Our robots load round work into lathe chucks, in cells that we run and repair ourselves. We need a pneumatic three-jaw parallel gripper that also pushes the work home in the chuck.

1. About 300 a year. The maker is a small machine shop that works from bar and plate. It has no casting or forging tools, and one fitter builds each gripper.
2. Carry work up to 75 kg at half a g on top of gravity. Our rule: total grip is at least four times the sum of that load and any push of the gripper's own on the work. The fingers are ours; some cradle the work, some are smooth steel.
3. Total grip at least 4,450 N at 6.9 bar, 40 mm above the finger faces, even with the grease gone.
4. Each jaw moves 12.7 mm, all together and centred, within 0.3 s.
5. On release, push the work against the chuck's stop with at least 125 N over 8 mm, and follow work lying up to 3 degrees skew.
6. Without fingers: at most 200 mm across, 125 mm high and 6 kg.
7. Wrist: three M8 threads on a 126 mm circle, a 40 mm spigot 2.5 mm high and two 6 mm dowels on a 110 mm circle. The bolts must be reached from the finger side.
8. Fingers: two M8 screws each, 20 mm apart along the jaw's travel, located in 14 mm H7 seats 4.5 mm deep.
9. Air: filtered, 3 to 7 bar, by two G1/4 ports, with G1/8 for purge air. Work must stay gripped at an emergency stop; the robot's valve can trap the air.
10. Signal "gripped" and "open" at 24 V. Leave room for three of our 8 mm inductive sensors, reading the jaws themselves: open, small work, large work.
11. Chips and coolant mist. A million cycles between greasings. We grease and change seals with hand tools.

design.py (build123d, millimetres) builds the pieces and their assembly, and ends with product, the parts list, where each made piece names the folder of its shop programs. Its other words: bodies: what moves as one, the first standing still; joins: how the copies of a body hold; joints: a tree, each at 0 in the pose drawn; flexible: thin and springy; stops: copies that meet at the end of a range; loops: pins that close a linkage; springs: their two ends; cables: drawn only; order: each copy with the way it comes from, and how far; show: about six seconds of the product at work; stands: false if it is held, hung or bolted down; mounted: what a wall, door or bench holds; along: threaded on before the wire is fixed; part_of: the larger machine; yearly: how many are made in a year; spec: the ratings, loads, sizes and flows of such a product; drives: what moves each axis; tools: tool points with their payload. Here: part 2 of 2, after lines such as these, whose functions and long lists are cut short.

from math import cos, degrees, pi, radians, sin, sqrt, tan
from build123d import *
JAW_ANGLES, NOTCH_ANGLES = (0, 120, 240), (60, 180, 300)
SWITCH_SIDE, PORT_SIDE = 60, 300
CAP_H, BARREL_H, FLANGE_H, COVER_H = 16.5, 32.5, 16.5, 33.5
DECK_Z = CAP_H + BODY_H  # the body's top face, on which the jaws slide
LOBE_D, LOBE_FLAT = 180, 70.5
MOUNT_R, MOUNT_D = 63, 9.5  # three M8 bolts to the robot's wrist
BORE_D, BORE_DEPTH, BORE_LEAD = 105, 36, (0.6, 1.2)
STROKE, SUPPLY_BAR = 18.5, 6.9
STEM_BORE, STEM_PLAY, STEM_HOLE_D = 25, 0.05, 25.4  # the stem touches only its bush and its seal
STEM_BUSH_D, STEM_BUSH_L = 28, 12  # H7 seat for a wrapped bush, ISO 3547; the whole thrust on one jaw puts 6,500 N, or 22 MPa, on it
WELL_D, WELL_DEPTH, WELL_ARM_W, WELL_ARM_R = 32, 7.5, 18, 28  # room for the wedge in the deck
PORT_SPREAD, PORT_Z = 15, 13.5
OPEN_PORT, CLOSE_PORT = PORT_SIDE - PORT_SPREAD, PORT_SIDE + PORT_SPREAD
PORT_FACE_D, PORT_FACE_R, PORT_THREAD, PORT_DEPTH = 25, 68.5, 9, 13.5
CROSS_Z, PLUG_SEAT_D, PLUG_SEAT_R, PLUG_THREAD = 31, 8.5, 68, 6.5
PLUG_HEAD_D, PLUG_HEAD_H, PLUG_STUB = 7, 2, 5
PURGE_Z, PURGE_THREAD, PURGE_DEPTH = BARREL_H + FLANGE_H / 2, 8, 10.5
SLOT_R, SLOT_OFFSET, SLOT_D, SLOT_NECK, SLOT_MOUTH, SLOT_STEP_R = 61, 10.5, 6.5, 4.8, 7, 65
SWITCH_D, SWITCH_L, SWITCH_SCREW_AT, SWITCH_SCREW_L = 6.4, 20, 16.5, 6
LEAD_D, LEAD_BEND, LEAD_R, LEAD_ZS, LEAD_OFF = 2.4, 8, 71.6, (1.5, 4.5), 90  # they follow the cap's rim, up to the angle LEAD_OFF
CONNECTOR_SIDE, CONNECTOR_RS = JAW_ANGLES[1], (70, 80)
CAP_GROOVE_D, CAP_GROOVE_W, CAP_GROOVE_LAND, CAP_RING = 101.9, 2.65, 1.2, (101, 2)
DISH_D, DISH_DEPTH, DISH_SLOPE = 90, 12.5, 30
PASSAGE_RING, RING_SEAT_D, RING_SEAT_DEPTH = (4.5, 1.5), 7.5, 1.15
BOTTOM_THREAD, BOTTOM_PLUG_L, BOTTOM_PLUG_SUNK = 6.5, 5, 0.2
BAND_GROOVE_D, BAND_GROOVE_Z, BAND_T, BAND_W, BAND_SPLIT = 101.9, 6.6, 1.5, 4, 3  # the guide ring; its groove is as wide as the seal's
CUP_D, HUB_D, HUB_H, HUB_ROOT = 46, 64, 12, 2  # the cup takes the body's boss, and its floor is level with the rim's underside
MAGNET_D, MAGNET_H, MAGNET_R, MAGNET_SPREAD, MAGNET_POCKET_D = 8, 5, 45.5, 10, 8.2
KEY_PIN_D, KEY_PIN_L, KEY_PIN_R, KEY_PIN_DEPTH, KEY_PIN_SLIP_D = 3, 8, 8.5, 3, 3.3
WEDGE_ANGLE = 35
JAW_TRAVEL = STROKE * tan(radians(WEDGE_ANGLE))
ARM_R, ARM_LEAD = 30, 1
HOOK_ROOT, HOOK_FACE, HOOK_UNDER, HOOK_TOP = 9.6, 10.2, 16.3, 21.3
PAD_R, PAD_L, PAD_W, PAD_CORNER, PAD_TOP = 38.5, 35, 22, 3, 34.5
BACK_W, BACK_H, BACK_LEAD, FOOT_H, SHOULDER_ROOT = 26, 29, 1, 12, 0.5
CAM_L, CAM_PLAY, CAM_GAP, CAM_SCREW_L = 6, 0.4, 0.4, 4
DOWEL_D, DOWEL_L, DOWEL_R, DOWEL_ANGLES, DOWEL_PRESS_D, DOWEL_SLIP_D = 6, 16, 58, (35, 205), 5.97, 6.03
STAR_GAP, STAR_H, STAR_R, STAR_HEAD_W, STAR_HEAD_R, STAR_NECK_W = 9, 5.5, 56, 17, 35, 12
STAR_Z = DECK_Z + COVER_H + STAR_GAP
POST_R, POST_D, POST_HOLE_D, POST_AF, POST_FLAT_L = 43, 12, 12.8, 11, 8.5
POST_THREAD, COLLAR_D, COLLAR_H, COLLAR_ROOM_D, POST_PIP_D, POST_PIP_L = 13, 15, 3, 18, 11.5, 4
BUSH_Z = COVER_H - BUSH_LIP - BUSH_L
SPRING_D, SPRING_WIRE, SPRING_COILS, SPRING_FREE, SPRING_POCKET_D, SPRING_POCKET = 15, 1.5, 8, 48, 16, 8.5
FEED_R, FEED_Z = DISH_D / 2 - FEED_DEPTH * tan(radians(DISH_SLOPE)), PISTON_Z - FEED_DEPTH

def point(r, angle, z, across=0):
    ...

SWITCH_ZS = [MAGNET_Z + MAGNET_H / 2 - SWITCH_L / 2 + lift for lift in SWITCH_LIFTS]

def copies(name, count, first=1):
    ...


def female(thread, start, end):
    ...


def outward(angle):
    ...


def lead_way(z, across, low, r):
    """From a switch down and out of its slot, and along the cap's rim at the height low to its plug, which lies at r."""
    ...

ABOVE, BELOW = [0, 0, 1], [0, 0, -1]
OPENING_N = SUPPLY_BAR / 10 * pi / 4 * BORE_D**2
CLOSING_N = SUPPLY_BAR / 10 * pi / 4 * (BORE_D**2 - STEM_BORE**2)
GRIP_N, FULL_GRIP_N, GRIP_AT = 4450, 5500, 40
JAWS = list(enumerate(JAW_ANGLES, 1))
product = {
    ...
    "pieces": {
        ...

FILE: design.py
        "Switch screw": {"bought": f"ISO4026 M3x{SWITCH_SCREW_L}"},
        "Cam screw": {"bought": f"ISO4026 M3x{CAM_SCREW_L}"},
        "Bottom plug": {"bought": f"ISO4026 M5x{BOTTOM_PLUG_L}"},
        "Cover dowel": {"bought": f"ISO2338 {DOWEL_D}x{DOWEL_L}"},
        "Cap dowel": {"bought": f"ISO2338 {DOWEL_D}x{DOWEL_L}"},
        "Magnet": {"bought": f"MAGNET {MAGNET_D}x{MAGNET_H}"},
        "Cap O-ring": {"bought": "ORING {}x{}".format(*CAP_RING), "material": "rubber NBR"},
        "Passage O-ring": {"bought": "ORING {}x{}".format(*PASSAGE_RING), "material": "rubber NBR"},
        "Piston seal": {"bought": "X-ring NBR 98.02 x 3.53", "material": "rubber NBR", "finish": "black rubber", "grams": 4},
        "Rod seal": {"bought": "pneumatic U-cup rod seal NBR 25 x 31 x 2.8", "material": "rubber NBR", "finish": "black rubber", "grams": 0.8},
        "Stem bush": {"bought": f"wrapped plain bush ISO 3547, bronze with PTFE lining, {STEM_BORE} x {STEM_BUSH_D} x {STEM_BUSH_L}",
                      "material": "phosphor bronze", "finish": "bronze", "grams": 12},
        "Guide ring": {"bought": f"split piston guide ring, bronze-filled PTFE strip {BAND_W} x {BAND_T}, for bore {BORE_D}", "material": "PTFE",
                       "finish": "brown plastic", "grams": 6, "flexible": True},
        "Sealing washer": {"bought": "bonded sealing washer M10, steel with NBR lip", "material": "steel", "finish": "zinc steel", "grams": 1.3},
        "Spring pin": {"bought": f"spring pin ISO 8752 {KEY_PIN_D} x {KEY_PIN_L}", "material": "spring steel", "finish": "blackened steel", "grams": 0.3},
        "Cross plug": {"bought": "blanking plug M5 with sealing ring", "material": "steel", "finish": "zinc steel", "grams": 1,
                       "threads": [{**female("M5", [0, 0, 0], [0, 0, -PLUG_STUB]), "male": True}]},
        "Reed switch": {"bought": "reed switch for 6.5 round slot, 24 V 100 mA, with moulded lead", "material": "PA6", "finish": "black plastic", "grams": 1.5,
                        "threads": [female("M3", [SWITCH_D / 2, 0, SWITCH_SCREW_AT], [-SWITCH_D / 2, 0, SWITCH_SCREW_AT])]},
        "Switch plug": {"bought": "M8 three-pin plug IEC 61076-2-104, IP67, 24 V 3 A, moulded on the switch's lead", "material": "TPU",
                        "finish": "black plastic", "grams": 5},
    },
    "bodies": {
        "housing": ["Body-1"],
        "piston": ["Piston-1", "Wedge-1", "Piston bolt-1", "Sealing washer-1", "Spring pin-1", "Piston seal-1", "Guide ring-1", *copies("Magnet", 2)],
        **{f"jaw {i}": [f"Jaw-{i}", f"Sensor cam-{i}", f"Cam screw-{i}", *copies("Sleeve", 2, 2 * i - 1)] for i, _ in JAWS},
        "star": ["Star-1", *copies("Post", 3), *copies("Star screw", 3)],
    },
    # A drop of retaining compound keeps each sleeve in its seat while no finger is on.
    "joins": [
        *[[s, f"Jaw-{i}", "glue"] for i, _ in JAWS for s in copies("Sleeve", 2, 2 * i - 1)],
        *[[b, "Cover-1", "press"] for b in copies("Post bush", 3)],
        *[[d, "Body-1", "press"] for d in (*copies("Cover dowel", 2), "Cap dowel-1", "Stem bush-1")],
        *[[m, "Piston-1", "glue"] for m in copies("Magnet", 2)],
        *[[f"Blanking pin-{i}", f"Sensor clamp-{i}", "clamp"] for i, _ in JAWS],
        ["Spring pin-1", "Wedge-1", "press"],
    ],
    "joints": [
        {"name": "piston", "type": "slide", "on": "housing", "moves": "piston", "at": [0, 0, CAP_H + BORE_DEPTH], "axis": ABOVE, "range": [0, STROKE]},
        *[{"name": f"jaw {i}", "type": "slide", "on": "housing", "moves": f"jaw {i}", "at": point(PAD_R, a, DECK_Z + FOOT_H / 2),
           "axis": outward(a), "range": [0, JAW_TRAVEL]} for i, a in JAWS],
        {"name": "star", "type": "slide", "on": "housing", "moves": "star", "at": [0, 0, STAR_Z], "axis": BELOW, "range": [0, STAR_GAP]},
    ],
    "loops": [{"type": "slot", "between": [f"jaw {i}", "piston"], "at": point((HOOK_UNDER + HOOK_TOP) / 2 / cos(radians(WEDGE_ANGLE)), a, DECK_Z),
               "axis": outward(a + 90), "along": point(-sin(radians(WEDGE_ANGLE)), a, cos(radians(WEDGE_ANGLE)))} for i, a in JAWS],
    "stops": [
        {"joint": "piston", "at": 0, "between": ["Piston-1", "Base cap-1"]},
        {"joint": "piston", "at": STROKE, "between": ["Piston-1", "Body-1"]},
        {"joint": "star", "at": 0, "between": ["Post-1", "Post bush-1"]},
        {"joint": "star", "at": STAR_GAP, "between": ["Star-1", "Cover-1"]},
    ],
    "springs": [{"copy": f"Star spring-{i}", "from": ["housing", point(POST_R, a, DECK_Z - SPRING_POCKET)],
                 "to": ["star", point(POST_R, a, DECK_Z + BUSH_Z - COLLAR_H)]} for i, a in enumerate(NOTCH_ANGLES, 1)],
    # The cylinder's thrust at 6.9 bar, closing and opening. Nothing holds the grip once the air is let out.
    "drives": [{"joint": "piston", "by": ["Body-1", "Piston-1"], "rated": round(CLOSING_N), "peak": round(OPENING_N), "speed": 80, "brake": False}],
    "tools": [{"on": "Jaw-1", "at": [0, 0, STAR_Z + STAR_H], "payload_kg": 75}],
    # Air, 3 to 7 bar, from the robot's 5/2 valve: the left G1/4 port opens the jaws, the right one closes them.
    # One rail, 24 V, from the robot's wrist and fused there at 0.1 A. Reed switch-1 (gripping) and Reed switch-2 (open) each lie between it
    # and a 7 mA input of the robot's controller, by its two-core lead and pins 1 and 4 of its M8 plug. The stop circuit cuts the valve, and a
    # double check valve then keeps the grip; both belong to the robot. Inductive sensors for the three clamps are the user's option.
    "cables": [{"d": LEAD_D, "finish": "black plastic", "through": lead_way(z, s * SLOT_OFFSET, low, r)}
               for s, z, low, r in zip((-1, 1), SWITCH_ZS, LEAD_ZS, CONNECTOR_RS)],
    # The gripper is built upside down, with the cover as its nest. One arm holds the wedge by its stem, head down, while the other slides each
    # jaw down its hook until the pad stands on the bench. Lifted, the jaws slip 0.35 inward and hang against each other's noses, and so go
    # into the cover's open guides.
    # Hooks, T-slots, soles, shoulders, flanks, deck, guides and posts are greased with MoS2 high-pressure grease, at assembly and after each
    # million cycles; bore, stem and seals with pneumatic grease.
    "order": [
        {"put": ["Cover-1"]},
        {"put": copies("Post bush", 3), "from": BELOW, "travel": 40},
        {"put": copies("Post", 3), "from": BELOW, "travel": 50},
        {"put": ["Star-1"], "from": ABOVE, "travel": 20},
        {"put": copies("Star screw", 3), "from": ABOVE, "travel": 25},
        *[{"group": f"jaw {i}", "steps": [
            {"put": [f"Jaw-{i}"]},
            {"put": [f"Sensor cam-{i}"], "from": outward(a), "travel": 25},
            {"put": [f"Cam screw-{i}"], "from": BELOW, "travel": 10}]} for i, a in JAWS],
        {"group": "wedge and jaws", "steps": [
            {"put": ["Wedge-1"]},
            {"put": ["Spring pin-1"], "from": BELOW, "travel": 15},
            *[{"put": [f"@jaw {i}"], "from": point(sin(radians(WEDGE_ANGLE)), a, -cos(radians(WEDGE_ANGLE))), "travel": 50} for i, a in JAWS]]},
        {"put": ["@wedge and jaws"], "from": BELOW, "travel": 45},
        {"put": copies("Star spring", 3), "from": BELOW, "travel": 35},
        {"group": "body", "steps": [
            {"put": ["Body-1"]},
            {"put": ["Stem bush-1", *copies("Cover dowel", 2)], "from": ABOVE, "travel": 25},
            {"put": ["Rod seal-1", "Cap dowel-1"], "from": BELOW, "travel": 35},
            {"put": ["Cross plug-1"], "from": outward(CLOSE_PORT), "travel": 20}]},
        {"put": ["@body"], "from": BELOW, "travel": 55},
        {"put": copies("Cover screw", 6), "from": ABOVE, "travel": 55},
        {"group": "piston", "steps": [
            {"put": ["Piston-1"]},
            {"put": [*copies("Magnet", 2), "Guide ring-1"], "from": ABOVE, "travel": 15},
            {"put": ["Piston seal-1"], "from": BELOW, "travel": 25}]},
        {"put": ["@piston"], "from": BELOW, "travel": 35},
        {"put": ["Sealing washer-1"], "from": BELOW, "travel": 20},
        {"put": ["Piston bolt-1"], "from": BELOW, "travel": 40},
        {"group": "cap", "steps": [
            {"put": ["Base cap-1"]},
            {"put": ["Cap O-ring-1", *copies("Passage O-ring", 2)], "from": ABOVE, "travel": 15},
            {"put": copies("Bottom plug", 2), "from": BELOW, "travel": 15}]},
        {"put": ["@cap"], "from": BELOW, "travel": 25},
        {"put": copies("Cap screw", 6), "from": BELOW, "travel": 35},
        *[step for i, a in JAWS for step in (
            {"put": [f"Sensor clamp-{i}"], "from": outward(a), "travel": 35},
            {"put": copies("Clamp screw", 2, 2 * i - 1), "from": outward(a), "travel": 35},
            {"put": [f"Blanking pin-{i}"], "from": BELOW, "travel": 70},
            {"put": [f"Pinch screw-{i}"], "from": outward(a), "travel": 25})],
        {"put": copies("Reed switch", 2), "from": BELOW, "travel": 70},
        {"put": copies("Switch screw", 2), "from": outward(SWITCH_SIDE), "travel": 20},
        {"put": copies("Switch plug", 2), "from": outward(CONNECTOR_SIDE + 90), "travel": 40},
        {"put": copies("Sleeve", 6), "from": ABOVE, "travel": 15},
    ],
    "show": [
        {"move": {"piston": STROKE}, "seconds": 1},
        {"move": {"star": STAR_GAP}, "seconds": 1},
        {"move": {"piston": 4}, "seconds": 1},
        {"move": {"piston": 4}, "seconds": 0.6},
        {"move": {"piston": STROKE}, "seconds": 0.9},
        {"move": {"star": 0}, "seconds": 0.5},
        {"move": {"piston": 0}, "seconds": 1},
    ],
    "spec": {
        "grams": 5000,
        "size": [178, LOBE_D / 2 + LOBE_FLAT, STAR_Z + STAR_H],
        "volts": 24,
        "mates": [["Body-1", "G1/4"], ["Body-1", "G1/8"], ["Base cap-1", f"PCD {2 * MOUNT_R}"], ["Jaw-1", "M8"]],
        "work": [{"drive": "piston", "by": "fluid", "out": "jaw 1", "travel": 12.7, "newtons": GRIP_N, "rated": round(CLOSING_N)}],
        "loads": [{"in": "Body-1", "bar": 7},
                  *[{"on": f"Jaw-{i}", "newtons": round(FULL_GRIP_N / 3), "way": outward(a), "at": point(PAD_R, a, DECK_Z + PAD_TOP + GRIP_AT)} for i, a in JAWS]],
        "flows": [{"of": "air", "bar": 7, "in": point(PORT_FACE_R - 2, OPEN_PORT, CAP_H + PORT_Z), "out": point((HUB_D + DISH_D) / 4, 0, FEED_Z), "bore": 3},
                  {"of": "air", "bar": 7, "in": point(PORT_FACE_R - 2, CLOSE_PORT, CAP_H + PORT_Z), "out": point(DISH_D / 3, 0, CAP_H + CROSS_Z), "bore": 3},
                  {"of": "air", "bar": 0.5, "in": point(LOBE_D / 2 - 2, 0, CAP_H + PURGE_Z), "out": point(ARM_R + 3, 0, DECK_Z - WELL_DEPTH / 2), "bore": 2.5}],
    },
}
